We maintain solar farms and inspect the ground and cabling under the panel rows. We build our own field equipment and need a small four-wheeled robot rover to take an instrument where a person would have to crawl.

1. Quantity: 20 a year. Aim for 900 euros each in parts and workshop time.
2. Our workshop cuts and folds sheet and machines small parts. There is no money for moulds or press tools, and no welder.
3. Size: at most 400 mm long, 350 mm wide and 150 mm high. Mass: at most 6 kg without the instrument.
4. Carry a 0.5 kg instrument on top. Its base is 140 x 140 mm, with its own hook-and-loop pad.
5. Reach 0.75 m/s on level paving, climb 20 degree ramps with the instrument, clear 30 mm stones and turn round within 550 mm.
6. Stay put on a 5 degree slope with the power off.
7. Use our stock battery: sealed lead-acid, 12 V, 3.4 Ah, 134 x 67 x 61 mm (66 over its terminals), 1.25 kg. It must charge in place from our 14.7 V, 1 A chargers (5.5 x 2.1 mm plug, centre positive).
8. Run an hour on the flat, and 0.3 hours at a full load of 75 W.
9. Withstand 500 N on the middle of either end, 200 N on its outer tips, 280 N upward at each wheel (a 100 mm drop) and 50 N on any forward sensor.
10. Work outdoors in dry weather, with dust, gravel, dew and splashes.
11. Take our accessory brackets on both sides: flat, 40 mm wide, with one row of M5 holes at 20 mm pitch.
12. Be driven from a phone within 5 m, sense obstacles ahead on the left and right, and show four lines of 20 characters. A key must cut the drives.
13. Let us see the fuse, plugs and wiring without opening it. Battery and fuse must be changeable on site with hand tools, wheels on.

The designer's answer:

**What the ground asks of the wheels**

I plan for 5.3 kg plus the 0.5 kg instrument. Holding speed up 20 degrees takes 5.8 x 9.81 x sin 20 = 19.5 N, or 0.28 N m at each of four 114 mm wheels. Turning is harder. At a friction of 0.8 an evenly loaded tyre slips at 5.8 x 9.81 / 4 x 0.8 x 0.057 = 0.65 N m, so a turn on level paving cannot ask for more than that.

At top speed the laden rover carries about 2.3 J into a wall. In a 100 mm drop the tyres give about 10 mm, which means a peak near 20 g.

**Turning inside 550 mm**

Steered front wheels at 30 degrees, on a 160 mm wheelbase, turn at 160 / tan 30 = 277 mm from the centre line. The outer front tyre then sweeps a circle of about 900 mm, which is too wide. Skid steering turns on the spot. The bumper tips sweep 2 x √(179² + 154²) = 472 mm, and there is no linkage to make. The price is tyre scrub, which sets the motor size.

I leave out suspension, because four sprung arms would add machined parts to a 900 euro budget that already carries four drives. On uneven ground a wheel can lift, and the foam-filled tyres are the only springs.

**Wheels and drives**

A moulded wheel is out of reach at 80 a year, so I buy 1:8 buggy wheels, 114 x 42 mm, with a 17 mm hexagon. A 90 mm wheel would lower everything by 12 mm and bring the lowest screw heads from 38 to 26 mm above the ground, under the 30 mm asked.

Each wheel gets a 12 V gearmotor with a 37 mm, 70:1 gearbox. It gives 0.65 N m rated at 113 rpm, 0.96 N m peak and 150 rpm free. Free speed is π x 0.114 x 150 / 60 = 0.9 m/s. Turning on a 20 degree slope may need about 0.8 N m at one wheel. That lies between rated and peak, so it is for short turns only.

The gearbox shaft sits 7 mm off centre. I put the motor above the axle. Below it, the gearbox would hang 10.5 mm under the side plate.

**Keeping the wheel's weight off the gearbox**

With the wheel straight on the 6 mm shaft, 280 N acts 31 mm beyond the bronze bush: 8.7 N m, or over 400 MPa in the shaft. So each hub runs in its own sealed 6802 ball bearing, in a carrier that reaches into the rim. The bearing's middle is 3.5 mm from the tyre's middle and 33.5 mm from the bush's. The shaft therefore sees only 280 x 3.5 / 33.5 = 29 N, and mainly gives torque.

Hubs are turned and carriers milled, both from 6061 aluminium.

**A frame that opens flat**

A folded tub closes its sides before four motors, carriers and leads go in. Two flat plates joined by 20 mm slotted aluminium beams let each side be built on the bench. Nothing is welded, and one laser-cut outline serves left and right.

The plates are 260 x 80 x 2 mm stainless 304, with 5.3 mm holes on a 20 mm grid for the accessory brackets. The tyres leave 46 mm between them, so a 40 mm bracket fits on the middle column. Stainless needs no paint where gravel would chip it. It costs about 0.3 kg a plate, which the mass limit allows.

Four beams tie the plates at the ends. Full beams at x = ±40 would start at x = 30 and run into the battery, whose sides are at 33.5. There I use 20 mm stubs, and a folded 2 mm cradle hangs from them with the battery in it. In a drop the battery puts 1.25 x 9.81 x 20 / 4 = 61 N on each of the cradle's ears. I estimate that an ear yields near 130 N.

**Bumpers that bend**

An 18 mm acetal bar between two arms bends 4.3 mm under 500 N, at 500 x 184 / 4 / 573 = 40 MPa. A 15 mm bar would reach 500 x 184 / 4 / 331 = 69 MPa, about where acetal yields, and leave no margin.

The thicker bar is twice as stiff, so the rover's 2.3 J into a wall peak near √(2 x 2.3 x 500 / 0.0043) = 730 N, or 59 MPa in the bar. An aluminium rod of that size is some 25 times stiffer, so the same knock would reach over 3 kN unless something else gave. Each arm takes half of the 730 N in line with its lower screw: 365 / 2 / (18 - 10.2) = 23 MPa beside the pin. The bar's ends also tilt as it bends, and bend the arms sideways. Following the 0.07 rad at 500 N over its free 40 mm, an arm would reach 193000 x 0.07 / 40 = 340 MPa, and 304 yields at about 205. The joint must let the bar tilt, and then be tested.

Outside the arms, 60 mm acetal ends reach past the tyres. A 10 mm aluminium pin runs through each arm and carries the end's bending: 200 x 62 / 98 = 126 MPa. An M5 screw alone would fail there, so the screw only keeps the end on.

**Power, boards and leads**

Four stalled motors would draw 22 A. The driver limits each to 2.1 A, 2.3 A at most, so all four stay within 9.2 A behind a 10 A fuse close to the battery. The key drops a relay that cuts all four drives.

The motors sit in opposed pairs with 48 mm between their tails for the leads. Boards lie on two folded shelves above them, and one shelf shape serves both ends. Leads are clipped to plates, cradle and shelf. The charge jack sits in the open rear end, with its centre 13 mm above the top of the bumper bar.

Two infrared sensors, 134 mm apart, look forward over the front bar. The radio sits under the plastic lid, where no metal of the rover covers it, though an instrument with a metal base would.

**A lid to look through**

The lid is 3 mm clear acrylic. Polycarbonate is tougher but chars under the laser. Display and key switch share the rear half, which leaves about 160 x 184 mm clear for the instrument. Aluminium spacers through the lid take the screws' force. A thin aluminium floor with drain holes keeps gravel off the encoders.

**Assembly and service**

1. Build each side with its motors, carriers, hubs and arms.
2. Join lower beams, cradle and bumper bars to the left side, then add the right side.
3. Fit shelves and boards, then the upper beams, bumper ends and wheels.
4. Strap in the battery, clip the leads, and close floor and lid.

Six screws free the lid. It rises 70 mm before its plugs must be pulled, and then battery and fuse are open. A motor comes out downward once floor, wheel, hub and carrier are off. A bent bumper bar needs both its ends, one wheel and one arm removed.

**Check against the brief**

- Cost: not costed; parts and hours must be priced before release. Bought wheels, stock beams, flat plates and shared shapes serve it.
- Workshop: met for the metal and plastic parts, with no moulds, press tools or welds. The two circuit boards and the carriers' anodising must come from outside.
- Size: met with the key out, 358 x 310 x 136 mm over bumpers, wheel studs and screw heads. A key left in may stand only 15 mm above its switch, and has yet to be chosen.
- Mass: met by estimate, about 5.3 kg.
- Instrument: met for driving, 0.5 kg on a clear area of about 160 x 184 mm. The lid under it in a drop is to be tested.
- Speed: 0.9 m/s free; to be tested under load.
- 20 degree ramp: met on torque, 0.28 of 0.65 N m. The bumper clears the ramp's foot by 12.5 mm.
- Stones: met, 38 mm under the floor screws.
- Turning: met, 472 mm.
- Parking at 5 degrees: to be tested. I estimate that gear drag holds to 7 degrees. There is no holding brake, and on 20 degrees it would creep.
- Battery: met, 134 x 67 mm in a bay of about 135 x 69 mm, terminals 5 mm under the lid. Charging: to be tested, since a diode on the driver board takes part of the 14.7 V.
- Running time: to be tested. An hour at about 2 A uses 2 of 3.4 Ah; 75 W for 0.3 hours uses 22.5 of 41 Wh. But at that 6.25 A lead-acid gives only about half its rating, so full load may fall short: work it out from the maker's curve, and ask the buyer for a larger battery if so.
- 500 N on the bar: met in the bar, 40 MPa where acetal yields at about 69; the arms' joint must change, and bar and arms are to be tested before release, since the bending bar also bends the arms sideways.
- 200 N on a tip: met in the pin, 126 MPa where 6061-T6 yields at about 275; the bar's sockets are to be tested.
- 280 N at a wheel: shaft load is low; the plate around the carrier is to be tested.
- 50 N on a sensor: met in the bracket, 53 MPa against a yield of about 205; the sensor's plastic ears are to be tested.
- Dust, dew and splashes: to be tested. Body and motors are unsealed, so rain is excluded, and the boards still need a coating against dew.
- Accessory brackets: met between the wheels, with nuts on the lowest and highest holes; leads run close behind some of the middle ones. Elsewhere only 13 mm lies between plate and tyre.
- Phone range: to be tested, with an Android phone, since the radio does not work with iPhones. The buyer must say if those are needed; the radio would then change. Display and key: provided. Obstacle sensing: provided, but infrared sensors are to be tested in sunlight.
- Visibility: partly missed. Fuse holder, most controller plugs and most leads show through the lid with the instrument off, and the radio's plug shows from the front, as it ends at x = -147 and the beam above it at -130. The fuse holder is clear, since a black cap would hide the fuse itself. But the display covers the driver board's plugs. The display has no other place beside the instrument, so I ask the buyer: may the driver's plugs be seen only with the lid up?
- Battery and fuse change: met, after six lid screws.

One more weak spot: the wheel studs stand 1 mm beyond the bumper ends, so a wall alongside touches them first. The ends must grow by at least 2 mm.

design.py (build123d, millimetres) builds the pieces and their assembly, and ends with product, the parts list, where each made piece names the folder of its shop programs. Its other words: bodies: what moves as one, the first standing still; joins: how the copies of a body hold; joints: a tree, each at 0 in the pose drawn; couples: gears, screws, belts and cables; rolls: how it runs on the floor; cables: drawn only; order: each copy with the way it comes from, and how far; show: about six seconds of the product at work; along: threaded on before the wire is fixed; carries: the load of its use; yearly: how many are made in a year; spec: the ratings, loads, sizes and flows of such a product; drives: what moves each axis; tools: tool points with their payload; unit: two parts of one bought reducer or screw. Part 1 of 2:

FILE: design.py
"""A four-wheel skid-steer rover. The front, with the range sensors, is -x; left is -y."""

import math

from build123d import *


SIDES = (-1, 1)
UP = (Align.CENTER, Align.CENTER, Align.MIN)
DOWN = (Align.CENTER, Align.CENTER, Align.MAX)
M3_CLEAR, M5_CLEAR, M5_CORE = 3.4, 5.5, 4.2
SLEEVE_EDGE = 0.3
CLINCH_HOLE = 4.2  # for M3 self-clinching nuts and standoffs

# Frame
GRID, COLUMNS, ROWS = 20, 13, 4
PLATE_L, PLATE_H, PLATE_T, PLATE_R, GRID_HOLE = COLUMNS * GRID, ROWS * GRID, 2, 2, 5.3
PLATE_Z = 42
TOP_Z = PLATE_Z + PLATE_H
LOW_Z, ARM_Z, HIGH_Z = PLATE_Z + GRID / 2, TOP_Z - 1.5 * GRID, TOP_Z - GRID / 2
END_X, STUB_X = (PLATE_L - GRID) / 2, 2 * GRID
BEAM, BEAM_L, STUB_L, BEAM_R, BEAM_TAP = 20, 180, 20, 1.5, 12
BEAM_LEAD = 0.8  # leads a beam in between the plates
SLOT_W, SLOT_LIP, SLOT_ROOM, SLOT_WALL, SLOT_DEPTH, SLOT_FLOOR = 6, 2, 11, 3.4, 6, 5.8  # 20-series slot 6
INNER_Y = BEAM_L / 2
OUTER_Y = INNER_Y + PLATE_T
STUB_Y = INNER_Y - STUB_L / 2
FLOOR_T, FLOOR_PLAY, DRAIN_D, DRAIN_PITCH = 1, 0.5, 6, (200, 160)

# Bumpers
AXLE_X, AXLE_Z = 80, 57
BAR_X, BAR_Z, BAR_D, BAR_END_L, BAR_EDGE = 170, LOW_Z, 18, 60, 0.8
BAR_CBORE_D, BAR_CBORE, BAR_WEB, BAR_SOCKET = 9, 5, 3, 30
PIN_D, PIN_GRIP, PIN_PLAY, PIN_EDGE, PIN_TAP, PIN_DRILL, PIN_KNURL = 10, 0.1, 0.2, 0.8, 12, 16, (2, 12)
PIN_SEAT = BAR_END_L - BAR_CBORE - BAR_WEB
PIN_L = BAR_SOCKET + PLATE_T + PIN_SEAT
ARM_BACK, ARM_H = 8, 2.5 * GRID
ARM_Y = OUTER_Y + PLATE_T

# Lid, display and key switch
LID_T, LID_R, LID_GAP, LID_SCREW_Y, SPACER_AF, WASHER_T = 3, 2, 5, 77, 10, 1
SPIGOT_D, SPIGOT_PLAY = 7.5, 0.3  # the spacers reach through the lid and take the screws' force off the acrylic
SPACER_BED = 0.3  # silicone between shoulder and lid, which takes up the sheet's scatter in thickness
LID_Z = TOP_Z + LID_GAP
LID_TOP = LID_Z + LID_T
LID_SCREWS = [(e * END_X, k * LID_SCREW_Y) for e in SIDES for k in (-1, 0, 1)]
LCD_X, LCD_BOARD, LCD_HOLES, LCD_BEZEL, LCD_WINDOW = 79, (60, 98), (55, 93), (40, 97, 9.4), (25, 76)  # 2004 character module
LCD_DROP, LCD_SPACER_D, LCD_ADAPTER, LCD_ADAPTER_AT = 10, 6, (19, 42, 9), (-18, -21)
LCD_Z = LID_Z - LCD_DROP
LCD_SCREWS = [(LCD_X + i * LCD_HOLES[0] / 2, j * LCD_HOLES[1] / 2) for i in SIDES for j in SIDES]
KEY_AT, KEY_D, KEY_FLATS, KEY_L, KEY_LUG, KEY_PLAY = (81, 73), 12, 10.8, 18, (2.5, 4), 0.2  # M12 x 1 panel switch
KEY_HEAD, KEY_FLANGE = (13, 5), (16, 1.5)

# Gearmotor: 37 mm, 70:1, six M3 on a 31 circle that take 3 mm of screw, 6 mm shaft with a flat
RATIO, MOTOR_OFFSET, MOTOR_PCD, MOTOR_TAP = 70, 7, 31, 3.5
GEARBOX_D, GEARBOX_L, BOSS_D, BOSS_L, BUSH_D = 37, 24, 12, 6, 8
CAN_D, CAN_L, ROTOR_D, ENCODER_D, ENCODER_PLUG = 35, 31, 3, 34, (14, 4.5, 7)
SHAFT_D, SHAFT_L, SHAFT_FLAT, SHAFT_PLAY = 6, 22, 2.5, 0.03
ENCODER_Z, ENCODER_PLUG_AT = -(GEARBOX_L + CAN_L + 4), 13.5
MOTOR_HOLES = [(MOTOR_PCD / 2 * math.cos(a), MOTOR_OFFSET + MOTOR_PCD / 2 * math.sin(a)) for a in (k * math.pi / 3 for k in range(6))]
CARRIER_SCREWS, MOTOR_SCREWS = MOTOR_HOLES[:4], MOTOR_HOLES[4:]

# Wheel bearing 6802 and its carrier: z runs outward from the side plate
BEARING_Y, BEARING_BORE, BEARING_D, BEARING_W, BEARING_RINGS = 121, 15, 24, 5, (17.9, 18.4)
RING_T, RING_W, RING_GAP, GROOVE_W, GROOVE_DEPTH = 1, 1.6, 4, 1.1, 0.4  # lugless retaining rings
CARRIER_L, CARRIER_D, CARRIER_BORE, CARRIER_FLANGE, CARRIER_EDGE = 37, 27.5, 22, (43, 5), 0.4
PILOT_D, HEAD_POCKET, KEY_WINDOW_D = BOSS_D + 0.03, (6.5, 2), 14
SEAT_Z = BEARING_Y - OUTER_Y

# Bought 1:8 buggy wheel: z runs outward from the rim's inner edge
WHEEL_Y, WHEEL_W = 106, 42
LIP_R, BARREL_R, RIM_WALL, RIDGE_R, FLANGE_T, BEAD_W = 40, 36, 2, 38, 2.4, 4
SPOKES, SPOKE_W, SPOKE_T, SPOKE_CROWN, WINDOW_R, RIM_DRAFT = 10, 6.5, 3.5, (23, 38.8), 33.2, 0.3
SPOKE_ROOT, SPOKE_TIP = (13.3, 36.5), (34.2, 35.5)
WEB_Z, WEB_T, SOCKET_DEPTH, RIM_BORE, RECESS_R, RIM_BOSS_R, VENT_D = 32, 3, 6.5, 12.2, 10.5, 12, 3
TYRE_R, TREAD_DEPTH, TYRE_WALL, TREAD_ROWS, BEAD_GRIP = AXLE_Z, 2.5, 2, 36, 0.5
BLOCK_W, BLOCK_ANGLE, LUG_ANGLE, BLOCK_OFFSETS, LUG_ENDS = 5, 5.5, 4.8, (4, 6.5), (48.5, 50)
CROWN_R = TYRE_R - TREAD_DEPTH
# Half sections as (radius, distance from the middle); the carcass is three arcs, from the crown to the bead
TYRE_SKIN = [(CROWN_R, 0), (CROWN_R - 0.15, 6), (CROWN_R - 0.6, 12.3), (53, 16.2), (51.2, 19), (45.6, 21.3), (LIP_R + 0.3, 19.8)]
TYRE_ROOM = [*((r - TYRE_WALL, z) for r, z in TYRE_SKIN[:2]), (CROWN_R - TYRE_WALL - 0.6, 12), (51.2, 15.4), (49.8, 17.6), (45.6, 19.3), (LIP_R + 1, 17)]
LUG = [(51.2, 17.8), (CROWN_R - 1.3, 12.6), (TYRE_R - 0.5, 13.2), (TYRE_R - 1.2, 18.2), (CROWN_R - 0.7, 20.8)]
INSERT_R, INSERT_W, INSERT_BORE_R = 51.5, 25, BARREL_R - 1
SPOKE_TURNS = {(-1, -1): -4, (1, -1): 15, (-1, 1): 0, (1, 1): 6}

# Hub: z runs outward from its inner face
HUB_Y, HUB_D, HEX_AF, HEX_L, HEX_PLAY, HEX_LEAD, HUB_EDGE = 98, 20, 17, 8, 0.2, 1, 0.5  # 17 mm hexagon of 1:8 wheels
STUD_D, STUD_PITCH, STUD_L, STUD_PLAIN, STUD_HOLE = 10, 1.5, 17, 4.5, 5
SET_SCREW_Z, SET_SCREW_L, SHOULDER_D, SHOULDER_L = (4, 10), 5, 17, 2.5
COLLAR_D, COLLAR_L = 12, WEB_T - 0.05  # the washer nips the rim's web and then seats on this collar
HUB_BORE_L = INNER_Y + SHAFT_L - HUB_Y + 1
HUB_L, JOURNAL_L = WHEEL_Y + WEB_Z - HUB_Y, BEARING_Y + BEARING_W - HUB_Y
KEY_WINDOW_Z = HUB_Y + sum(SET_SCREW_Z) / 2 - OUTER_Y
WHEEL_WASHER_Y = WHEEL_Y + WEB_Z + WEB_T

SHEET_T, BEND_R = 2, 2
BATTERY, BATTERY_Z, TERMINAL_AT, TERMINAL_H, TERMINAL_POST = (67, 134, 61), 56, (26, 63), 4.6, (6, 4, 4)  # 66 over its blades; the bay takes 68
CRADLE_X, CRADLE_Y, CRADLE_FLANGE_X, CRADLE_TAB, CRADLE_TAB_BEND, CRADLE_RELIEF = 34.5, 68, 51, (50, 13), 75, 2
EAR_X, EAR_Y, EAR_NECK_X, EAR_R = 32, (71, 88), 39, 2
FLANGE_Z = TOP_Z - BEAM
STRAP_W, STRAP_T, STRAP_LAP, STRAP_PLAY, PAD_SQUEEZE = 20, 1, 60, 1, 2.5
PAD = (64, STRAP_W, 10)
BATTERY_TOP = BATTERY_Z + BATTERY[2]
FUSE, FUSE_AT, BOOT, BOOT_WALL = (26, 16, 8), (0, 26), (6, 20, 3.2), 0.5

# Charge socket in the open rear end
PANEL, PANEL_Y, PANEL_PITCH, PANEL_Z = (36, 41), 70, 20, PLATE_Z + 1
JACK_Z, JACK_D, JACK_L, JACK_PLAY = 74, 8, 13, 0.2
REAR_X = END_X + BEAM / 2

# Shelves and boards
SHELF_X, SHELF_W, SHELF_TAB, SHELF_RISER_X, SHELF_R = (40, 128), 64, 32, 53, 3
TAB_SCREW, POST_Y, POST_L, POST_AF, POST_STUD, POST_TAP = (45, 10), 12, 25, 10, 5, 10
SHELF_Z = PLATE_Z + BEAM + POST_L
BOARD, BOARD_T, BOARD_R, BOARD_X, BOARD_HOLES, BOARD_HOLE, STANDOFF_L = (70, 90), 1.6, 3, 92, (54, 44), 3.2, 6
BOARD_Z = SHELF_Z + STANDOFF_L
BOARD_TOP = BOARD_Z + BOARD_T
BOARD_SCREWS = [(i * BOARD_HOLES[0] / 2, j * BOARD_HOLES[1] / 2) for i in SIDES for j in SIDES]
RADIO, RADIO_AT, TAPE = (16, 37), (-45, -42), (10, 30, 3)
GAP_PAD, GAP_PAD_AT = (30, 12, 4.5), (BOARD_X - 2, 25.5)

# Headers with their plugs: width, body behind and before the first pin row, height, how far the plug stands out
CONNECTORS = {
    "Motor plug": (17.4, 2.3, 9.2, 6.1, 2.5),
    "Key plug": (7.4, 2.4, 3.4, 7, 2.8),
    "Charge plug": (5.9, 1.4, 6.3, 4.8, 2.5),
    "Battery plug": (7.9, 1.4, 14.9, 8.5, 3),
    "Link plug": (18, 0.6, 9, 5, 2.5),
    "Radio plug": (9.9, 1.4, 6.3, 4.8, 20),
    "Display plug": (12.4, 2.4, 3.4, 7, 2.8),
    "Sensor plug": (9.9, 2.4, 3.4, 7, 2.8),
}
UPRIGHT = ("Key plug", "Display plug", "Sensor plug")
# Reference: connector, x and y on the board, turn (at 0 the mouth faces -y)
DRIVER_SOCKETS = {
    "J1": ("Battery plug", -30, 30, 180),
    "J2": ("Key plug", 3, 15, 0),
    "J3": ("Motor plug", 12.2, -36, 0),
    "J4": ("Motor plug", 2.7, 36, 180),
    "J5": ("Motor plug", -6.4, -36, 0),
    "J6": ("Motor plug", -16, 36, 180),
    "J7": ("Link plug", -25.3, -36, 0),
    "J8": ("Charge plug", 15.7, 38.5, 180),
}
CONTROLLER_SOCKETS = {
    "J1": ("Link plug", 4, -36, 0),
    "J2": ("Display plug", 20, -14, 0),
    "J3": ("Sensor plug", -11, -17, 0),
    "J4": ("Sensor plug", -11, 17, 0),
    "J5": ("Radio plug", -28.5, 0, 270),
}

# Cable clips and the ways of the leads
CLIP_BASE, CLIP_BORE, CLIP_X, CLIP_Y, REAR_LEAD_X, BATTERY_CLIP = (12, 12, 1.5), 5, 1.5 * GRID, 26, 111, (45, 48)
CLIP_H = CLIP_BASE[2] + CLIP_BORE / 2
MOTOR_LEAD_D, MOTOR_LEAD_Z, LINK_LEAD_Z = 4.7, AXLE_Z + MOTOR_OFFSET + ENCODER_PLUG_AT, 90
PLATE_CLIPS = [(-1, (-CLIP_X, CLIP_X), LINK_LEAD_Z), *((s, (-GRID / 2, CLIP_X), MOTOR_LEAD_Z) for s in SIDES)]

# Range sensors
BRACKET_T, BRACKET_W, BRACKET_BACK, BRACKET_REACH, BRACKET_FACE, BRACKET_FLARE = 2, 26, 8, 18, (46, 21), (5, 9.5)
SENSOR_Y, SENSOR_DROP, SENSOR_HOLES, SENSOR_BODY, SENSOR_EAR, SENSOR_PLUG = 67, 14.5, 37, (13.5, 29.5, 13), 1.5, (4.5, 10, 8)  # GP2Y0A21
SENSOR_X, SENSOR_Z = -END_X - BRACKET_REACH, FLANGE_Z - SENSOR_DROP


# ---------------------------------------------------------------- frame


def make_side_plate():
    """Origin at the middle of the lower edge, on the inner face."""
    grid = [((i - (COLUMNS - 1) / 2) * GRID, (j + 0.5) * GRID) for i in range(COLUMNS) for j in range(ROWS)]
    with BuildPart() as plate:
        with BuildSketch():
            RectangleRounded(PLATE_L, PLATE_H, PLATE_R, align=(Align.CENTER, Align.MIN))
            with Locations([(x, y) for x, y in grid if (abs(x), y) != (AXLE_X, GRID / 2)]):
                Circle(GRID_HOLE / 2, mode=Mode.SUBTRACT)
            with Locations([(e * AXLE_X, AXLE_Z - PLATE_Z) for e in SIDES]):  # gearbox boss and screws
                Circle(BOSS_D / 2 + 0.15, mode=Mode.SUBTRACT)
                with Locations(MOTOR_HOLES):
                    Circle(M3_CLEAR / 2, mode=Mode.SUBTRACT)
        extrude(amount=PLATE_T)
    return plate.part


def make_bumper_arm():
    """Origin at the lower screw; x points to the bar, and the upper edge falls to it at 45 degrees."""
    reach, r = BAR_X - END_X, BAR_D / 2
    slope = reach + r * math.sqrt(2)
    with BuildPart() as arm:
        with BuildSketch() as outline:
            Polygon((-ARM_BACK, -r), (slope + r, -r), (slope - ARM_H, ARM_H), (-ARM_BACK, ARM_H), align=None)
            fillet(outline.vertices().sort_by(Axis.X)[-1], r)
            fillet(outline.vertices().filter_by_position(Axis.X, -ARM_BACK, GRID), PLATE_R)
            with Locations([(0, j * GRID) for j in range(3)]):
                Circle(GRID_HOLE / 2, mode=Mode.SUBTRACT)
            with Locations((reach, 0)):
                Circle((PIN_D + PIN_PLAY) / 2, mode=Mode.SUBTRACT)
        extrude(amount=PLATE_T / 2, both=True)
    return arm.part


def beam_section():
    h = BEAM / 2
    half = [(h + 1, SLOT_W / 2), (h - SLOT_LIP, SLOT_W / 2), (h - SLOT_LIP, SLOT_ROOM / 2), (h - SLOT_WALL, SLOT_ROOM / 2), (h - SLOT_DEPTH, SLOT_FLOOR / 2)]
    with BuildSketch() as section:
        RectangleRounded(BEAM, BEAM, BEAM_R)
        with PolarLocations(0, 4):
            Polygon(*half, *[(x, -y) for x, y in reversed(half)], align=None, mode=Mode.SUBTRACT)
        Circle(M5_CORE / 2, mode=Mode.SUBTRACT)
    return section.sketch


def make_cross_beam():
    with BuildPart() as beam:
        extrude(beam_section(), amount=BEAM_L / 2, both=True)
        with BuildSketch(Plane.YZ) as side:
            Rectangle(BEAM, BEAM_L)
            chamfer(side.vertices(), BEAM_LEAD)
        extrude(amount=BEAM, both=True, mode=Mode.INTERSECT)
        with Locations(Plane.XY.offset(BEAM_L / 2), Plane.YX.offset(BEAM_L / 2)):
            Hole(5 / 2, BEAM_TAP)  # M5
    return beam.part


def make_beam_stub():
    with BuildPart() as stub:
        extrude(beam_section(), amount=STUB_L / 2, both=True)
        Hole(5 / 2)  # M5 through
    return stub.part


def make_floor():
    """Keeps gravel off the motors and encoders"""
    with BuildPart() as floor:
        with BuildSketch():
            RectangleRounded(PLATE_L, BEAM_L - 2 * FLOOR_PLAY, PLATE_R)
            with Locations(LID_SCREWS):
                Circle(M5_CLEAR / 2, mode=Mode.SUBTRACT)
            with GridLocations(*DRAIN_PITCH, 2, 2):
                Circle(DRAIN_D / 2, mode=Mode.SUBTRACT)
        extrude(amount=FLOOR_T)
    return floor.part


def make_bumper_bar():
    with BuildPart() as bar:
        Cylinder(BAR_D / 2, 2 * OUTER_Y)
        chamfer(bar.edges().filter_by(GeomType.CIRCLE), BAR_EDGE / 2)
        with Locations(Plane.XY.offset(OUTER_Y), Plane.YX.offset(OUTER_Y)):
            CounterSinkHole((PIN_D - PIN_GRIP) / 2, PIN_D / 2 + BAR_EDGE / 2, BAR_SOCKET, counter_sink_angle=90)
    return bar.part


def make_bumper_pin():
    """Knurled and pressed into the bar, it carries the end's bending through the arm, so that no screw does"""
    with BuildPart() as pin:
        Cylinder(PIN_D / 2, PIN_L, align=UP)
        chamfer(pin.edges().filter_by(GeomType.CIRCLE), PIN_EDGE)
        with Locations((0, 0, PIN_L)):
            Hole(M5_CORE / 2, PIN_DRILL)
            Hole(5 / 2, PIN_TAP)  # M5
    return pin.part


def make_bumper_end():
    with BuildPart() as end:
        Cylinder(BAR_D / 2, BAR_END_L, align=UP)
        chamfer(end.edges().filter_by(GeomType.CIRCLE).sort_by(Axis.Z)[-1], BAR_EDGE)
        chamfer(end.edges().filter_by(GeomType.CIRCLE).sort_by(Axis.Z)[0], BAR_EDGE / 2)
        with Locations((0, 0, BAR_END_L)):
            CounterBoreHole(M5_CLEAR / 2, BAR_CBORE_D / 2, BAR_CBORE)
        with Locations(Plane.YX):
            CounterSinkHole((PIN_D + PIN_PLAY) / 2, PIN_D / 2 + BAR_EDGE / 2, PIN_SEAT, counter_sink_angle=90)
    return end.part


def make_lid():
    with BuildPart() as lid:
        with BuildSketch():
            RectangleRounded(PLATE_L, 2 * OUTER_Y, LID_R)
            with Locations(LID_SCREWS):
                Circle((SPIGOT_D + SPIGOT_PLAY) / 2, mode=Mode.SUBTRACT)
            with Locations(LCD_SCREWS):
                Circle(M3_CLEAR / 2, mode=Mode.SUBTRACT)
            with Locations(KEY_AT):
                add(key_section(KEY_PLAY), mode=Mode.SUBTRACT)
        extrude(amount=LID_T)
    return lid.part


def key_section(play=0):
    with BuildSketch() as section:
        Circle((KEY_D + play) / 2)
        Rectangle(KEY_FLATS + play, 2 * KEY_D, mode=Mode.INTERSECT)
    return section.sketch


def make_lid_spacer():
    """Bonded into the lid with silicone, flush with its top, so that it comes off with it."""
    with BuildPart() as spacer:
        with BuildSketch():
            RegularPolygon(SPACER_AF / 2, 6, major_radius=False)
        extrude(amount=LID_GAP - SPACER_BED)
        Cylinder(SPIGOT_D / 2, LID_GAP + LID_T, align=UP)
        chamfer(spacer.edges().sort_by(Axis.Z)[-1], SLEEVE_EDGE)
        Hole(M5_CLEAR / 2)
    return spacer.part


def make_display_spacer():
    with BuildPart() as spacer:
        Cylinder(LCD_SPACER_D / 2, LCD_DROP, align=UP)
        chamfer(spacer.edges().filter_by(GeomType.CIRCLE), SLEEVE_EDGE)
        Hole(M3_CLEAR / 2)
    return spacer.part


def make_charge_panel():
    """Stands on the lower rear beam's outer slot; origin at the middle of its lower edge"""
    with BuildPart() as panel:
        with BuildSketch():
            RectangleRounded(*PANEL, SHELF_R, align=(Align.CENTER, Align.MIN))
            with Locations([(s * PANEL_PITCH / 2, LOW_Z - PANEL_Z) for s in SIDES]):
                Circle(M5_CLEAR / 2, mode=Mode.SUBTRACT)
            with Locations((0, JACK_Z - PANEL_Z)):
                Circle((JACK_D + JACK_PLAY) / 2, mode=Mode.SUBTRACT)
        extrude(amount=SHEET_T)
    return panel.part


# ---------------------------------------------------------------- bent sheet


def bent_section(corners, thickness, radius):
    """A strip in the XZ plane along the corners of its middle line."""
    with BuildSketch(Plane.XZ) as section:
        with BuildLine():
            FilletPolyline(*corners, radius=radius + thickness / 2)
        trace(line_width=thickness)
    return section.sketch


def cradle_ear():
    """The flange past the wall's end, at +x and +y."""
    with BuildSketch() as ear:
        Polygon((EAR_NECK_X, CRADLE_Y), (CRADLE_FLANGE_X, CRADLE_Y), (CRADLE_FLANGE_X, EAR_Y[1]), (EAR_X, EAR_Y[1]), (EAR_X, EAR_Y[0]), (EAR_NECK_X, EAR_Y[0]), align=None)
        fillet([v for v in ear.vertices() if v.Y > CRADLE_Y and v.X != EAR_NECK_X], EAR_R)
        with Locations((STUB_X, STUB_Y)):
            Circle(M5_CLEAR / 2, mode=Mode.SUBTRACT)
    return ear.sketch


def make_battery_cradle():
    """A hat section that hangs from the four stubs; origin under the battery's middle."""
    t, high = SHEET_T, FLANGE_Z - BATTERY_Z
    half = [(CRADLE_X + t / 2, -t / 2), (CRADLE_X + t / 2, high - t / 2), (CRADLE_FLANGE_X, high - t / 2)]
    root, bend = CRADLE_Y - BEND_R, math.radians(CRADLE_TAB_BEND)
    knee = (BEND_R + t / 2) * math.tan(bend / 2)
    tip = Vector(root + knee, -t / 2) + Vector(math.cos(bend), math.sin(bend)) * (knee + CRADLE_TAB[1])
    with BuildPart() as cradle:
        extrude(bent_section([(-x, z) for x, z in reversed(half)] + half, t, BEND_R), amount=CRADLE_Y, both=True)
        with Locations([(0, s * CRADLE_Y, 0) for s in SIDES]):
            Box(CRADLE_TAB[0] + 2 * CRADLE_RELIEF, 2 * (BEND_R + 1), 2 * t, mode=Mode.SUBTRACT)
        for s in SIDES:  # end tabs that keep the battery from sliding; they lean out, and lead it in from 4 mm aside
            tab = bent_section([(root - 1, -t / 2), (root + knee, -t / 2), (tip.X, tip.Y)], t, BEND_R)
            extrude(tab.rotate(Axis.Z, 90 * s), amount=CRADLE_TAB[0] / 2, both=True)
        with BuildSketch(Plane.XY.offset(high - t)):
            add(cradle_ear())
            mirror(about=Plane.YZ)
            mirror(about=Plane.XZ)
        extrude(amount=t)
        with Locations([(e * TAB_SCREW[0], s * TAB_SCREW[1], high) for e in SIDES for s in SIDES]):
            Hole(CLINCH_HOLE / 2, t)
        with Locations((0, 0, high)):  # windows for the strap, across the upper bends
            Box(2 * EAR_NECK_X, STRAP_W + 2 * STRAP_PLAY, t + BEND_R + STRAP_PLAY, align=DOWN, mode=Mode.SUBTRACT)
    return cradle.part


def make_board_shelf():
    """Bridges from the cradle's flange over the motors to two posts; origin at the rover's middle, level with the underside."""
    t, high = SHEET_T, FLANGE_Z - SHELF_Z
    wide_from = SHELF_RISER_X + t + BEND_R + 1
    with BuildPart() as shelf:
        riser = [(SHELF_X[0], high + t / 2), (SHELF_RISER_X + t / 2, high + t / 2), (SHELF_RISER_X + t / 2, t / 2), (wide_from, t / 2)]
        extrude(bent_section(riser, t, BEND_R), amount=SHELF_TAB / 2, both=True)
        with BuildSketch(), Locations((wide_from, 0)):
            RectangleRounded(SHELF_X[1] - wide_from, SHELF_W, SHELF_R, align=(Align.MIN, Align.CENTER))
        extrude(amount=t)
        with Locations([(TAB_SCREW[0], s * TAB_SCREW[1]) for s in SIDES]):
            Hole(M3_CLEAR / 2)
        with Locations([(END_X, s * POST_Y) for s in SIDES]):
            Hole(M5_CLEAR / 2)
        with Locations([(BOARD_X + x, y) for x, y in BOARD_SCREWS]):
            Hole(CLINCH_HOLE / 2)
    return shelf.part


def bracket_face():
    """The sensor's seat, as seen from the front; y = 0 is the beam's underside."""
    half = [(BRACKET_W / 2, -BRACKET_FLARE[0]), (BRACKET_FACE[0] / 2, -BRACKET_FLARE[1]), (BRACKET_FACE[0] / 2, -BRACKET_FACE[1])]
    with BuildSketch() as face:
        Polygon(*[(-x, y) for x, y in half], *reversed(half), align=None)
        fillet(face.vertices().filter_by_position(Axis.Y, -BRACKET_FACE[1], -BRACKET_FLARE[1]), PLATE_R)
        with Locations([(s * SENSOR_HOLES / 2, -SENSOR_DROP) for s in SIDES]):
            Circle(M3_CLEAR / 2, mode=Mode.SUBTRACT)
    return face.sketch


def make_sensor_bracket():
    """Origin at its screw, on the beam's underside."""
    t = BRACKET_T
    with BuildPart() as bracket:
        angle = [(BRACKET_BACK, -t / 2), (t / 2 - BRACKET_REACH, -t / 2), (t / 2 - BRACKET_REACH, -BRACKET_FLARE[0])]
        extrude(bent_section(angle, t, t), amount=BRACKET_W / 2, both=True)
        with BuildSketch(Plane.YZ.offset(-BRACKET_REACH)):
            add(bracket_face())
        extrude(amount=t)
        Hole(M5_CLEAR / 2)
    return bracket.part


def foam_block(size):
    with BuildPart() as block:
        with BuildSketch():
            RectangleRounded(size[0], size[1], 3)
        extrude(amount=size[2])
    return block.part


def make_battery_pad():
    return foam_block(PAD)  # drawn free; the strap squeezes it by 25 %, and the lid can rest on both


def make_radio_pad():
    return foam_block(TAPE)


# ---------------------------------------------------------------- wheel


def spoke_back():
    """Three points of the spokes' inner face, from the barrel to the boss."""
    return [(BARREL_R - RIM_WALL, SPOKE_TIP[1] - SPOKE_T), (SPOKE_CROWN[0], SPOKE_CROWN[1] - SPOKE_T), (RIM_BOSS_R + RIM_DRAFT, SPOKE_ROOT[1] - SPOKE_T)]


def spoke_window(grow):
    """The opening between two spokes, centred on +x."""
    half = math.pi / SPOKES
    apex = (SPOKE_W / 2 - grow) / math.sin(half)
    with BuildSketch() as window:
        Polygon((apex, 0), *[(apex + LIP_R, s * LIP_R * math.tan(half)) for s in SIDES], align=None)
        Circle(WINDOW_R + grow, mode=Mode.INTERSECT)
        fillet(window.vertices(), 2 + grow)
    return window.sketch


def make_rim():
    """Moulded and plated gold; sold with its foam and glued tyre."""
    w, d, inside = WHEEL_W, RIM_DRAFT, BARREL_R - RIM_WALL
    seat, boss_z, web_top = FLANGE_T + BEAD_W, WEB_Z - SOCKET_DEPTH, WEB_Z + WEB_T
    beads = [(LIP_R, FLANGE_T - 0.1), (BARREL_R, FLANGE_T), (BARREL_R, seat), (RIDGE_R, seat + 0.1), (RIDGE_R, seat + 1.1), (BARREL_R, seat + 1.6)]
    with BuildPart() as rim:
        with BuildSketch(Plane.XZ):
            with BuildLine():
                Polyline(spoke_back()[2], (RIM_BOSS_R, boss_z), (RIM_BORE / 2, boss_z), (RIM_BORE / 2, web_top), (RECESS_R, web_top),
                         (RECESS_R + d, web_top + 3), (SPOKE_ROOT[0] - d, web_top + 3), SPOKE_ROOT)
                ThreePointArc(SPOKE_ROOT, SPOKE_CROWN, SPOKE_TIP)
                Polyline(SPOKE_TIP, (SPOKE_TIP[0] + d, w - 1.4), (SPOKE_TIP[0] + 1, w - 0.7), (RIDGE_R - 0.6, w - 0.7), (RIDGE_R, w), (LIP_R - 0.5, w), (LIP_R, w - 0.5),
                         *[(r, w - z) for r, z in beads], *reversed(beads), (LIP_R, 0), (inside + 2 * d, 0), spoke_back()[0])
                ThreePointArc(*spoke_back())
            make_face()
        revolve(axis=Axis.Z)
        window = loft([Pos(0, 0, z) * spoke_window(grow) for z, grow in ((WEB_Z - 1, 0), (w - 2, 0.6))], mode=Mode.PRIVATE)
        with PolarLocations(0, SPOKES, start_angle=180 / SPOKES):
            add(window, mode=Mode.SUBTRACT)
        with Locations(Plane.YZ), Locations((0, w / 2)):
            Cylinder(VENT_D / 2, 2 * LIP_R, mode=Mode.SUBTRACT)  # two vents for the tyre
        with BuildSketch(Plane.XY.offset(WEB_Z)):
            RegularPolygon((HEX_AF + HEX_PLAY) / 2, 6, major_radius=False)
        extrude(amount=-SOCKET_DEPTH, mode=Mode.SUBTRACT)
        chamfer(rim.faces().filter_by(Plane.XY).sort_by_distance((0, 0, boss_z))[0].inner_wires()[0].edges(), HUB_EDGE)
    return rim.part


def make_tyre():
    """Centred on z = 0 and drawn free: the beads grip their seats, and are glued to the rim's flanges."""
    bead_r, bead_out = BARREL_R - BEAD_GRIP, WHEEL_W / 2 - FLANGE_T
    bead_in = bead_out - BEAD_W
    with BuildPart() as tyre:
        with BuildSketch(Plane.XZ):
            with BuildLine():
                for line in (TYRE_SKIN, TYRE_ROOM):
                    ThreePointArc((line[2][0], -line[2][1]), line[0], line[2])
                for s in SIDES:
                    for line in (TYRE_SKIN, TYRE_ROOM):
                        for k in (2, 4):
                            ThreePointArc(*[(r, s * z) for r, z in line[k:k + 3]])
                    Polyline(*[(r, s * z) for r, z in (TYRE_SKIN[-1], (TYRE_SKIN[-1][0], bead_out), (bead_r, bead_out), (bead_r, bead_in), (RIDGE_R + 0.5, bead_in), TYRE_ROOM[-1])])
            make_face()
        revolve(axis=Axis.Z)
        tread = []
        for k, (middle, lug_end) in enumerate(zip(BLOCK_OFFSETS, LUG_ENDS)):  # two patterns in turn
            for s in SIDES:
                near, far = middle - BLOCK_W / 2, middle + BLOCK_W / 2
                block = [(CROWN_R - 1, near - 0.4), (TYRE_R, near), (TYRE_R, far), (CROWN_R - 1, far + 0.4)]
                lug = [*LUG, (lug_end, WHEEL_W / 2 + 0.6), (lug_end - 1.5, WHEEL_W / 2 - 0.8)]
                for outline, angle in ((block, BLOCK_ANGLE), (lug, LUG_ANGLE)):
                    side = Plane.XZ.rotated((0, 0, k * 360 / TREAD_ROWS - angle / 2))
                    tread.append(Solid.revolve(side * Face(Wire.make_polygon([(r, s * z) for r, z in outline])), angle, Axis.Z))
        with PolarLocations(0, TREAD_ROWS // 2):
            add(tread)
    return tyre.part


def make_tyre_insert():
    """A foam ring between the rim's ridges, drawn free: it is stretched 3 % onto the barrel."""
    with BuildPart() as ring:
        Cylinder(INSERT_R, INSERT_W)
        Hole(INSERT_BORE_R)
    return ring.part


def make_hub():
    """Runs in the wheel bearing, between its shoulder and a retaining ring; two set screws on the shaft's flat drive it."""
    tip = HUB_L + STUD_L
    with BuildPart() as hub:
        Cylinder(BEARING_BORE / 2, JOURNAL_L, align=UP)  # k5
        chamfer(hub.edges().sort_by(Axis.Z)[0], HUB_EDGE)
        with Locations((0, 0, JOURNAL_L)):
            Cylinder(SHOULDER_D / 2, SHOULDER_L, align=UP)
        with Locations((0, 0, HUB_L)):
            Cylinder(HUB_D / 2, HUB_L - JOURNAL_L - SHOULDER_L, align=DOWN)
        chamfer(hub.edges().sort_by(Axis.Z)[-1], HEX_LEAD)
        with BuildSketch(Plane.XY.offset(HUB_L)):
            Circle(HUB_D)
            RegularPolygon(HEX_AF / 2, 6, major_radius=False, mode=Mode.SUBTRACT)
        extrude(amount=-HEX_L, mode=Mode.SUBTRACT)
        with BuildSketch(Plane.XY.offset(JOURNAL_L - BEARING_W)):
            Circle(HUB_D / 2)
            Circle(BEARING_BORE / 2 - GROOVE_DEPTH, mode=Mode.SUBTRACT)
        extrude(amount=-GROOVE_W, mode=Mode.SUBTRACT)
        with Locations((0, 0, HUB_L)):
            Cylinder(COLLAR_D / 2, COLLAR_L, align=UP)
            Cylinder(STUD_D / 2, STUD_L, align=UP)  # M10
        chamfer(hub.edges().sort_by(Axis.Z)[-1], 2 * HUB_EDGE)
        with Locations((0, 0, tip)):
            CounterSinkHole(STUD_HOLE / 2, STUD_HOLE / 2 + HUB_EDGE, counter_sink_angle=90)
        with Locations(Plane.YX):
            CounterSinkHole(SHAFT_D / 2, SHAFT_D / 2 + HUB_EDGE, HUB_BORE_L, counter_sink_angle=90)
        with Locations(Plane.YZ.offset(BEARING_BORE / 2)), Locations([(0, z) for z in SET_SCREW_Z]):
            Hole(4 / 2, BEARING_BORE / 2)  # M4
    return hub.part


def make_bearing_carrier():
    """Centred on the gearbox's boss, it reaches into the wheel and holds the bearing near the tyre's middle"""
    flange_d, flange_t = CARRIER_FLANGE
    with BuildPart() as carrier:
        with Locations((0, MOTOR_OFFSET)):
            Cylinder(flange_d / 2, flange_t, align=UP)
        Cylinder(CARRIER_D / 2, CARRIER_L, align=UP)
        with Locations((0, 0, CARRIER_L)):
            Hole(CARRIER_BORE / 2, CARRIER_L - flange_t)
            CounterSinkHole(BEARING_D / 2, BEARING_D / 2 + CARRIER_EDGE, CARRIER_L - SEAT_Z, counter_sink_angle=90)  # H7
        with Locations((0, 0, SEAT_Z + BEARING_W)):
            Cylinder(BEARING_D / 2 + GROOVE_DEPTH, GROOVE_W, align=UP, mode=Mode.SUBTRACT)
        with Locations(Plane.YX):
            CounterSinkHole(PILOT_D / 2, PILOT_D / 2 + CARRIER_EDGE, flange_t, counter_sink_angle=90)
        with Locations(CARRIER_SCREWS):
            Hole(M3_CLEAR / 2, flange_t)
        with Locations(MOTOR_SCREWS):  # the heads of the two short screws clock the carrier
            Cylinder(HEAD_POCKET[0] / 2, HEAD_POCKET[1], align=UP, mode=Mode.SUBTRACT)
        with BuildSketch(Plane.YZ), Locations((0, KEY_WINDOW_Z)):  # window to the set screws
            Circle(KEY_WINDOW_D / 2)
        extrude(amount=CARRIER_D / 2, mode=Mode.SUBTRACT)
    return carrier.part


# ---------------------------------------------------------------- boards


def make_board():
    with BuildPart() as board:
        with BuildSketch():
            RectangleRounded(*BOARD, BOARD_R)
            with Locations(BOARD_SCREWS):
                Circle(BOARD_HOLE / 2, mode=Mode.SUBTRACT)
        extrude(amount=BOARD_T)
    return board.part


def make_controller_board():
    return make_board()


def make_driver_board():
    _, x, y, _ = DRIVER_SOCKETS["J1"]
    with BuildPart() as board:
        add(make_board())
        with Locations([(x + s * 3.96 / 2, y) for s in SIDES]):
            Hole(1.7 / 2)  # the battery header's pins
    return board.part


# ---------------------------------------------------------------- bought gearmotor: origin on the shaft, at the gearbox's face


def make_gearbox():
    with BuildPart() as box:
        with Locations((0, MOTOR_OFFSET)):
            Cylinder(GEARBOX_D / 2, GEARBOX_L, align=DOWN)
            with Locations((0, 0, -6)):
                Cylinder(GEARBOX_D / 2 - 1, GEARBOX_L - 9, align=DOWN, mode=Mode.SUBTRACT)  # the gear train's room
            with Locations((0, 0, -GEARBOX_L)):
                Hole(5, 3)
        Cylinder(BOSS_D / 2, BOSS_L, align=UP)
        Hole(BUSH_D / 2, 7)
        with Locations(MOTOR_HOLES):
            Hole(3 / 2, MOTOR_TAP)
    return box.part


def make_output_bush():
    with BuildPart() as bush:
        Cylinder(BUSH_D / 2, 2 * BOSS_L)
        Hole(SHAFT_D / 2 + 0.01)
    return bush.part


def make_output_shaft():
    with BuildPart() as shaft:
        with Locations((0, 0, SHAFT_L)):
            Cylinder((SHAFT_D - SHAFT_PLAY) / 2, SHAFT_L + BOSS_L + 1, align=DOWN)
        chamfer(shaft.edges().sort_by(Axis.Z)[-1], 0.4)
        with Locations((0, 0, -BOSS_L - 0.1)):
            Cylinder(9.5, 5, align=DOWN)  # last gear
        with Locations((0, 0, BOSS_L + 0.1)):
            Cylinder(4, 0.5, align=UP)  # retaining ring
        with Locations((SHAFT_FLAT, 0, BOSS_L + 1)):
            Box(SHAFT_D, SHAFT_D, SHAFT_L, align=(Align.MIN, Align.CENTER, Align.MIN), mode=Mode.SUBTRACT)
    return shaft.part


def make_motor_can():
    """On the motor's own axis, with its magnets, brush cap and two sleeve bearings."""
    with BuildPart() as can:
        with Locations((0, 0, -GEARBOX_L)):
            Cylinder(CAN_D / 2, CAN_L, align=DOWN)
            Cylinder(5, 3, align=UP)
        with Locations((0, 0, -GEARBOX_L - 2)):
            Cylinder(12, CAN_L - 4, align=DOWN, mode=Mode.SUBTRACT)
        with Locations([(s * 14, 0, ENCODER_Z + BOARD_T) for s in SIDES]):
            Box(0.5, 3, 4 - BOARD_T, align=UP)  # terminals
        Hole(ROTOR_D / 2 + 0.02)
    return can.part


def make_motor_rotor():
    back = -GEARBOX_L - CAN_L
    with BuildPart() as rotor:
        for d, top, length in ((ROTOR_D, -11.4, 54.6), (6, -11.4, 9.5), (23, -GEARBOX_L - 4, 18), (8, -GEARBOX_L - 2.1, CAN_L - 4.2), (20, back - 8, 3)):  # shaft, pinion, armature, commutator, magnet
            with Locations((0, 0, top)):
                Cylinder(d / 2, length, align=DOWN)
    return rotor.part


def make_encoder_board():
    with BuildPart() as board:
        with Locations((0, 0, ENCODER_Z)):
            Cylinder(ENCODER_D / 2, BOARD_T, align=UP)
            with Locations((0, ENCODER_PLUG_AT)):
                Box(*ENCODER_PLUG, align=DOWN)
            with PolarLocations(8, 2, start_angle=225, angular_range=180):
                Box(3, 4, 3, align=DOWN)  # Hall sensors
        Hole(3)
    return board.part


# ---------------------------------------------------------------- other bought units


def make_battery():
    with BuildPart() as battery:
        Box(*BATTERY, align=UP)
        fillet(battery.edges().filter_by(Axis.Z), 3)
        fillet(battery.faces().sort_by(Axis.Z)[0].edges(), 1)
        with Locations([(e * TERMINAL_AT[0], TERMINAL_AT[1], BATTERY[2]) for e in SIDES]):
            Box(*TERMINAL_POST, align=DOWN, mode=Mode.SUBTRACT)
    return battery.part


def make_battery_terminal():
    with BuildPart() as tab:  # 4.8 x 0.8 blade
        Box(*TERMINAL_POST, align=DOWN)
        Box(4.8, 0.8, TERMINAL_H + 0.4, align=UP)
        with Locations((0, 0, TERMINAL_H)):
            Box(4.8, 10, 0.8, align=(Align.CENTER, Align.MAX, Align.CENTER))
    return tab.part


def make_blade_receptacle():
    with BuildPart() as clip:
        Box(6, 8, 2.4, align=(Align.CENTER, Align.MAX, Align.CENTER))
        with Locations((0, -13, 0)):
            Cylinder(1.6, 10, rotation=(90, 0, 0))
        Box(4.8, 7, 0.8, align=(Align.CENTER, Align.MAX, Align.CENTER), mode=Mode.SUBTRACT)
    return clip.part


def make_terminal_boot():
    """The receptacle's clear sleeve, which reaches over the blade's root; origin on the blade, at that root."""
    wide, length, high = BOOT
    along = (Align.CENTER, Align.MAX, Align.CENTER)
    with BuildPart() as boot:
        with Locations((0, 1, 0)):
            Box(wide + 2 * BOOT_WALL, length, high + 2 * BOOT_WALL, align=along)
            fillet(boot.edges().filter_by(Axis.Y), BOOT_WALL)
            Box(wide, length, high, align=along, mode=Mode.SUBTRACT)
        Box(wide - 1, 2, high, align=DOWN, mode=Mode.SUBTRACT)
    return boot.part


def make_fuse_holder():
    with BuildPart() as holder:  # lies flat, with its cap toward +y
        Box(*FUSE, align=UP)
        fillet(holder.edges().filter_by(Axis.Z), 2)
        with Locations((0, FUSE[1] / 4, FUSE[2])):
            Box(FUSE[0], 0.5, 1, mode=Mode.SUBTRACT)
    return holder.part


def make_charge_jack():
    with BuildPart() as jack:  # 5.5 x 2.1, insulated from its panel
        Cylinder(5, 2, align=UP)
        Cylinder(JACK_D / 2, 8, align=DOWN)
        Cylinder(6.5 / 2, JACK_L, align=DOWN)
        with Locations((0, 0, -9)):
            Cylinder(5.6 / 2, 11, align=UP, mode=Mode.SUBTRACT)
            Cylinder(1, 9, align=UP)
    return jack.part


def make_gap_pad():
    with BuildPart() as pad:  # drawn free: squeezed by 0.5 between the shelf and the copper under two bridges
        Box(*GAP_PAD, align=UP)
    return pad.part


def make_battery_strap():
    """Round cradle, battery and pad, with its ends lapped on top; origin under the cradle's middle."""
    wide, high, r = 2 * (CRADLE_X + SHEET_T), SHEET_T + BATTERY[2] + PAD[2] - PAD_SQUEEZE, BEND_R + SHEET_T
    with BuildPart() as strap:
        with BuildSketch(Plane.XZ):
            with Locations((0, high / 2)):
                RectangleRounded(wide + 2 * STRAP_T, high + 2 * STRAP_T, r + STRAP_T)
                RectangleRounded(wide, high, r, mode=Mode.SUBTRACT)
            with Locations((0, high + 1.5 * STRAP_T)):
                Rectangle(STRAP_LAP, STRAP_T)
        extrude(amount=STRAP_W / 2, both=True)
    return strap.part


def make_cable_clip():
    """Stuck down on z = 0; the lead runs along x."""
    with BuildPart() as clip:
        with BuildSketch(Plane.YZ), Locations((0, CLIP_H)):
            Circle(CLIP_BORE / 2 + 1)
            Circle(CLIP_BORE / 2, mode=Mode.SUBTRACT)
            Rectangle(CLIP_BORE / 2, CLIP_BORE, align=(Align.CENTER, Align.MIN), mode=Mode.SUBTRACT)
        extrude(amount=CLIP_BASE[0] / 3, both=True)
        Box(*CLIP_BASE, align=UP)
    return clip.part


def make_display_board():
    with BuildPart() as board:
        Box(*LCD_BOARD, BOARD_T, align=DOWN)
        with GridLocations(*LCD_HOLES, 2, 2):
            Hole(M3_CLEAR / 2)
        with Locations((*LCD_ADAPTER_AT, -BOARD_T)):
            Box(*LCD_ADAPTER, align=DOWN)  # two-wire adapter
    return board.part


def make_display_bezel():
    with BuildPart() as bezel:
        Box(*LCD_BEZEL, align=UP)
        chamfer(bezel.faces().sort_by(Axis.Z)[-1].edges(), 0.6)
        Box(*LCD_WINDOW, LCD_BEZEL[2], align=UP, mode=Mode.SUBTRACT)
    return bezel.part


def make_display_glass():
    with BuildPart() as glass:
        Box(*LCD_WINDOW, LCD_BEZEL[2] - 0.5, align=UP)
    return glass.part


def make_key_switch():
    with BuildPart() as switch:
        Cylinder(KEY_HEAD[0] / 2, KEY_HEAD[1], align=UP)
        chamfer(switch.edges().sort_by(Axis.Z)[-1], 0.8)
        Cylinder(KEY_FLANGE[0] / 2, KEY_FLANGE[1], align=UP)
        with Locations((0, 0, KEY_HEAD[1])):
            Box(1.4, 6, 4, align=DOWN, mode=Mode.SUBTRACT)  # keyway
        extrude(key_section(), amount=-KEY_L)
        with Locations([(0, s * KEY_LUG[0], -KEY_L) for s in SIDES]):
            Box(2.8, 0.5, KEY_LUG[1], align=DOWN)
    return switch.part


def make_range_sensor():
    """Looks along -x; origin in the middle of its back."""
    deep, wide, high = SENSOR_BODY
    front = (Align.MAX, Align.CENTER, Align.CENTER)
    with BuildPart() as sensor:
        with BuildSketch(Plane.YZ):
            SlotCenterToCenter(SENSOR_HOLES, 7.5)
            with GridLocations(SENSOR_HOLES, 0, 2, 1):
                Circle(1.6, mode=Mode.SUBTRACT)
        extrude(amount=-SENSOR_EAR)
        Box(7, wide, high, align=front)
        Box(deep, wide - 1, high - 4, align=front)
        with Locations(Plane.ZY.offset(deep)), GridLocations(0, 19, 1, 2):
            Hole(3.2, 1)  # emitter and receiver lenses
        with Locations((-1, 0, -high / 2)):
            Box(*SENSOR_PLUG, align=(Align.MAX, Align.CENTER, Align.MAX))
    return sensor.part


def make_radio():
    with BuildPart() as radio:
        Box(*RADIO, BOARD_T, align=UP)
        with Locations((0, -4, BOARD_T)):
            Box(13, 27, 2, align=UP)
        with Locations((0, RADIO[1] / 2, BOARD_T)):
            Box(10, 7, 5, align=(Align.CENTER, Align.MAX, Align.MIN))  # header and plug
    return radio.part


def make_connector(name):
    """Origin in the middle of the first pin row. The soldered header and the keyed plug in it are one piece"""
    wide, back, front, high, out = CONNECTORS[name]
    with BuildPart() as connector:
        with Locations((0, back, 0)):
            Box(wide, back + front, high, align=(Align.CENTER, Align.MAX, Align.MIN))
        if name in UPRIGHT:
            with Locations((0, 0, high)):
                Box(wide - 1.6, 4, out, align=UP)
            with Locations((0, -front, 2)):
                Box(1.5, 1.6, high, align=UP, mode=Mode.SUBTRACT)  # key slot
        else:
            with Locations((0, -front, high / 2)):
                Box(wide - 1.6, out, high - 1, align=(Align.CENTER, Align.MAX, Align.CENTER))
            with Locations((0, -front, high)):
                Box(1.5, 8, 0.8, mode=Mode.SUBTRACT)  # key slot
    return connector.part


# ---------------------------------------------------------------- standard parts


def screw_shank(d, length):
    with BuildPart() as shank:
        Cylinder(d / 2, length, align=DOWN)
        chamfer(shank.edges().sort_by(Axis.Z)[0], 0.12 * d)
    return shank.part


def hex_key(af, depth):
    with BuildPart() as key:
        with BuildSketch():
            RegularPolygon(af / 2, 6, major_radius=False)
        extrude(amount=-depth)
    return key.part


def make_button_screw(d, length):
    head, high, key = 1.9 * d, 0.55 * d, {3: 2, 5: 3}[d]
    with BuildPart() as screw:
        with BuildSketch(Plane.XZ):
            with BuildLine():
                Polyline((0.4 * d, high), (0, high), (0, 0), (head / 2, 0), (head / 2, 0.15 * high))
                RadiusArc((head / 2, 0.15 * high), (0.4 * d, high), -1.05 * d)
            make_face()
        revolve(axis=Axis.Z)
        add(screw_shank(d, length))
        with Locations((0, 0, high)):
            add(hex_key(key, 0.6 * high), mode=Mode.SUBTRACT)
    return screw.part


def make_cap_screw(d, length):
    head, key = {3: (5.5, 2.5), 5: (8.5, 4)}[d]
    with BuildPart() as screw:
        Cylinder(head / 2, d, align=UP)
        chamfer(screw.edges().sort_by(Axis.Z)[-1], 0.08 * d)
        add(screw_shank(d, length))
        with Locations((0, 0, d)):
            add(hex_key(key, 0.55 * d), mode=Mode.SUBTRACT)
    return screw.part


def make_set_screw():
    with BuildPart() as screw:
        add(screw_shank(4, SET_SCREW_L))
        add(hex_key(2, 3), mode=Mode.SUBTRACT)
    return screw.part


def make_nut(d, af, high, collar=0):
    with BuildPart() as nut:
        with BuildSketch(Plane.XZ):
            edge = 0.06 * af
            Polygon((d / 2, 0), (af / 2, 0), (0.6 * af, edge), (0.6 * af, high - edge), (af / 2, high), (d / 2, high), align=None)
        revolve(axis=Axis.Z)
        with Locations((0, 0, high)):
            add(hex_key(af, high), mode=Mode.INTERSECT)
        if collar:
            with Locations((0, 0, high)):
                Cylinder(0.47 * af, collar, align=UP)
            fillet(nut.edges().sort_by(Axis.Z)[-1], 0.4 * collar)
            Hole(d / 2)
    return nut.part


def make_ring(bore, d, high):
    with BuildPart() as ring:
        Cylinder(d / 2, high, align=UP)
        Hole(bore / 2)
    return ring.part


def make_circlip(bore):
    with BuildPart() as clip:
        Cylinder(bore / 2 + RING_W, RING_T, align=UP)
        Hole(bore / 2)
        Box(bore, RING_GAP, RING_T, align=(Align.MIN, Align.CENTER, Align.MIN), mode=Mode.SUBTRACT)
    return clip.part


def make_clinch_nut():
    with BuildPart() as nut:
        Cylinder(6.3 / 2, 1.5, align=UP)
        Cylinder(CLINCH_HOLE / 2, 0.9, align=DOWN)
        Hole(3 / 2)
    return nut.part


def make_slot_nut():
    """Goes along y into a slot 6, and stays where it is put by its sprung ball; z = 0 is the beam's face."""
    half = [(2.8, -0.8), (2.8, -SLOT_LIP), (5.1, -SLOT_LIP), (5.1, -3.4), (3.3, -5.2)]
    with BuildPart() as nut:
        with BuildSketch(Plane.XZ):
            Polygon(*[(-x, z) for x, z in half], *reversed(half), align=None)
        extrude(amount=5)
        extrude(nut.faces().sort_by(Axis.Y)[-1], amount=8)
        Hole(5 / 2)
        with Locations((0, 5.5, 1.5 - SLOT_DEPTH)):
            Sphere(1.5)
    return nut.part


def make_shelf_post():
    with BuildPart() as post:  # M5 male-female standoff
        with BuildSketch():
            RegularPolygon(POST_AF / 2, 6, major_radius=False)
        extrude(amount=POST_L)
        add(screw_shank(5, POST_STUD))
        with Locations((0, 0, POST_L)):
            Hole(5 / 2, POST_TAP)
    return post.part


# ---------------------------------------------------------------- places

CORNERS = [(e, s) for e in SIDES for s in SIDES]
WHEELS = ["front left", "front right", "rear left", "rear right"]
FLIP = Rot(0, 180, 0)
FRAME_SCREWS = [(x, OUTER_Y, HIGH_Z) for x in (-END_X, -STUB_X, STUB_X, END_X)] + [(e * END_X, ARM_Y, z) for z in (LOW_Z, ARM_Z) for e in SIDES]
SOCKETS = [(e, ref, *row) for e, table in ((-1, CONTROLLER_SOCKETS), (1, DRIVER_SOCKETS)) for ref, row in table.items()]


def beside(s, x, y, z):
    """On side s, y from the middle: z points outward and y up."""
    return Plane((x, s * y, z), x_dir=(-s, 0, 0), z_dir=(0, s, 0)).location


def on_axle(e, s, y):
    return beside(s, e * AXLE_X, y, AXLE_Z) * Rot(0, 0, SPOKE_TURNS[e, s])


def on_motor(e, s):
    return beside(s, e * AXLE_X, INNER_Y, AXLE_Z + MOTOR_OFFSET)


def at_rear(out, y, z):
    """Beyond the rear beams' outer face: z points to the rear and y up."""
    return Plane.YZ.offset(REAR_X + out).location * Pos(y, z)


def sockets(name):
    return [Pos(e * BOARD_X + x, y, BOARD_TOP) * Rot(0, 0, turn) for e, _, kind, x, y, turn in SOCKETS if kind == name]


if __name__ == "__main__":
    side_plate, arm, beam, stub = make_side_plate(), make_bumper_arm(), make_cross_beam(), make_beam_stub()
    bar, bar_end, lid_spacer, lcd_spacer, post = make_bumper_bar(), make_bumper_end(), make_lid_spacer(), make_display_spacer(), make_shelf_post()
    shelf, bracket, sensor = make_board_shelf(), make_sensor_bracket(), make_range_sensor()
    rim, tyre, insert, hub = make_rim(), make_tyre(), make_tyre_insert(), make_hub()

    gearbox, bush, shaft, can, rotor, encoder = make_gearbox(), make_output_bush(), make_output_shaft(), make_motor_can(), make_motor_rotor(), make_encoder_board()
    terminal, receptacle, boot = make_battery_terminal(), make_blade_receptacle(), make_terminal_boot()
    carrier, bar_pin, gap_pad = make_bearing_carrier(), make_bumper_pin(), make_gap_pad()
    inner_ring, outer_ring = make_ring(BEARING_BORE, BEARING_RINGS[0], BEARING_W), make_ring(BEARING_RINGS[1], BEARING_D, BEARING_W)
    hub_clip, seat_clip = make_circlip(BEARING_BORE - 2 * GROOVE_DEPTH), make_circlip(BEARING_D + 2 * (GROOVE_DEPTH - RING_W))
    plug = {name: make_connector(name) for name in CONNECTORS}
    frame_screw, short_screw, cradle_screw, post_screw = (make_button_screw(5, length) for length in (12, 6, 8, 10))
    motor_screw, small_screw, sensor_screw, carrier_screw = (make_button_screw(3, length) for length in (5, 6, 8, 10))
    lid_screw, bar_screw, display_screw, set_screw = make_cap_screw(5, 14), make_cap_screw(5, 12), make_cap_screw(3, 25), make_set_screw()
    small_nut, arm_nut, wheel_nut = make_nut(3, 5.5, 2.4, 1.6), make_nut(5, 8, 4.7, 1.5), make_nut(STUD_D, 16, 8.4, 3)
    washer, wheel_washer, standoff = make_ring(5.3, 10, WASHER_T), make_ring(10.5, 20, 2), make_ring(3, CLINCH_HOLE, STANDOFF_L)
    slot_nut, clinch_nut, clip = make_slot_nut(), make_clinch_nut(), make_cable_clip()
    under_stubs = [(e * STUB_X, s * STUB_Y) for e, s in CORNERS]
    under_beam = [(-END_X, s * SENSOR_Y) for s in SIDES]
    posts = [(e * END_X, s * POST_Y) for e, s in CORNERS]
    tabs = [(e * TAB_SCREW[0], s * TAB_SCREW[1]) for e, s in CORNERS]
    standoffs = [(e * BOARD_X + x, y) for e in SIDES for x, y in BOARD_SCREWS]
    sensor_ears = [s * SENSOR_Y + k * SENSOR_HOLES / 2 for s, k in CORNERS]
    panel_screws = [PANEL_Y + s * PANEL_PITCH / 2 for s in SIDES]

    assembly = Compound(children=[
        *[beside(s, 0, INNER_Y, PLATE_Z) * side_plate for s in SIDES],  # Side plate
        *[beside(1, e * END_X, 0, z) * beam for z in (LOW_Z, HIGH_Z) for e in SIDES],  # Cross beam
        *[beside(s, e * STUB_X, STUB_Y, HIGH_Z) * stub for e, s in CORNERS],  # Beam stub
        *[Pos(e * END_X, s * (ARM_Y - PLATE_T / 2), LOW_Z) * beside(-e, 0, 0, 0) * arm for e, s in CORNERS],  # Bumper arm
        *[beside(s, *at) * frame_screw for s in SIDES for at in FRAME_SCREWS],  # Frame screw
        *[beside(s, e * END_X, INNER_Y, ARM_Z) * FLIP * arm_nut for e, s in CORNERS],  # Arm nut
        *[beside(1, e * BAR_X, 0, BAR_Z) * bar for e in SIDES],  # Bumper bar
        *[beside(s, e * BAR_X, OUTER_Y - BAR_SOCKET, BAR_Z) * bar_pin for e, s in CORNERS],  # Bumper pin
        *[beside(s, e * BAR_X, ARM_Y, BAR_Z) * bar_end for e, s in CORNERS],  # Bumper end
        *[beside(s, e * BAR_X, ARM_Y + BAR_END_L - BAR_CBORE, BAR_Z) * bar_screw for e, s in CORNERS],  # Bumper screw
        *[beside(s, e * AXLE_X, INNER_Y, AXLE_Z) * gearbox for e, s in CORNERS],  # Gearbox
        *[beside(s, e * AXLE_X, INNER_Y, AXLE_Z) * bush for e, s in CORNERS],  # Output bush
        *[on_axle(e, s, INNER_Y) * shaft for e, s in CORNERS],  # Output shaft
        *[on_motor(e, s) * can for e, s in CORNERS],  # Motor can
        *[on_motor(e, s) * rotor for e, s in CORNERS],  # Motor rotor
        *[on_motor(e, s) * encoder for e, s in CORNERS],  # Encoder board
        *[beside(s, e * AXLE_X, OUTER_Y, AXLE_Z) * Pos(*at) * motor_screw for e, s in CORNERS for at in MOTOR_SCREWS],  # Motor screw
        *[beside(s, e * AXLE_X, OUTER_Y, AXLE_Z) * carrier for e, s in CORNERS],  # Bearing carrier
        *[beside(s, e * AXLE_X, OUTER_Y + CARRIER_FLANGE[1], AXLE_Z) * Pos(*at) * carrier_screw for e, s in CORNERS for at in CARRIER_SCREWS],  # Carrier screw
        *[on_axle(e, s, BEARING_Y) * inner_ring for e, s in CORNERS],  # Bearing inner ring
        *[on_axle(e, s, BEARING_Y) * outer_ring for e, s in CORNERS],  # Bearing outer ring
        *[on_axle(e, s, BEARING_Y - RING_T) * hub_clip for e, s in CORNERS],  # Hub circlip
        *[on_axle(e, s, BEARING_Y + BEARING_W) * seat_clip for e, s in CORNERS],  # Carrier circlip
        *[on_axle(e, s, HUB_Y) * hub for e, s in CORNERS],  # Hub
        *[on_axle(e, s, HUB_Y + z) * Pos(SHAFT_FLAT + SET_SCREW_L, 0, 0) * Rot(0, 90, 0) * set_screw for e, s in CORNERS for z in SET_SCREW_Z],  # Set screw
        *[on_axle(e, s, WHEEL_Y) * rim for e, s in CORNERS],  # Rim
        *[on_axle(e, s, WHEEL_Y + WHEEL_W / 2) * tyre for e, s in CORNERS],  # Tyre
        *[on_axle(e, s, WHEEL_Y + WHEEL_W / 2) * insert for e, s in CORNERS],  # Tyre insert
        *[on_axle(e, s, WHEEL_WASHER_Y) * wheel_washer for e, s in CORNERS],  # Wheel washer
        *[on_axle(e, s, WHEEL_WASHER_Y + 2) * wheel_nut for e, s in CORNERS],  # Wheel nut
        *[Pos(x, y, TOP_Z) * slot_nut for x, y in LID_SCREWS],  # Slot nut
        *[Pos(x, y, FLANGE_Z) * FLIP * slot_nut for x, y in under_stubs + under_beam],  # Slot nut
        *[Pos(x, y, PLATE_Z + BEAM) * slot_nut for x, y in posts],  # Slot nut
        *[Pos(x, y, PLATE_Z) * FLIP * slot_nut for x, y in LID_SCREWS],  # Slot nut
        *[at_rear(0, y, LOW_Z) * Rot(0, 0, -90) * slot_nut for y in panel_screws],  # Slot nut
        at_rear(0, PANEL_Y, PANEL_Z) * make_charge_panel(),  # Charge panel-1
        *[at_rear(SHEET_T, y, LOW_Z) * washer for y in panel_screws],  # Panel washer
        *[at_rear(SHEET_T + WASHER_T, y, LOW_Z) * cradle_screw for y in panel_screws],  # Panel screw
        at_rear(SHEET_T, PANEL_Y, JACK_Z) * make_charge_jack(),  # Charge jack-1
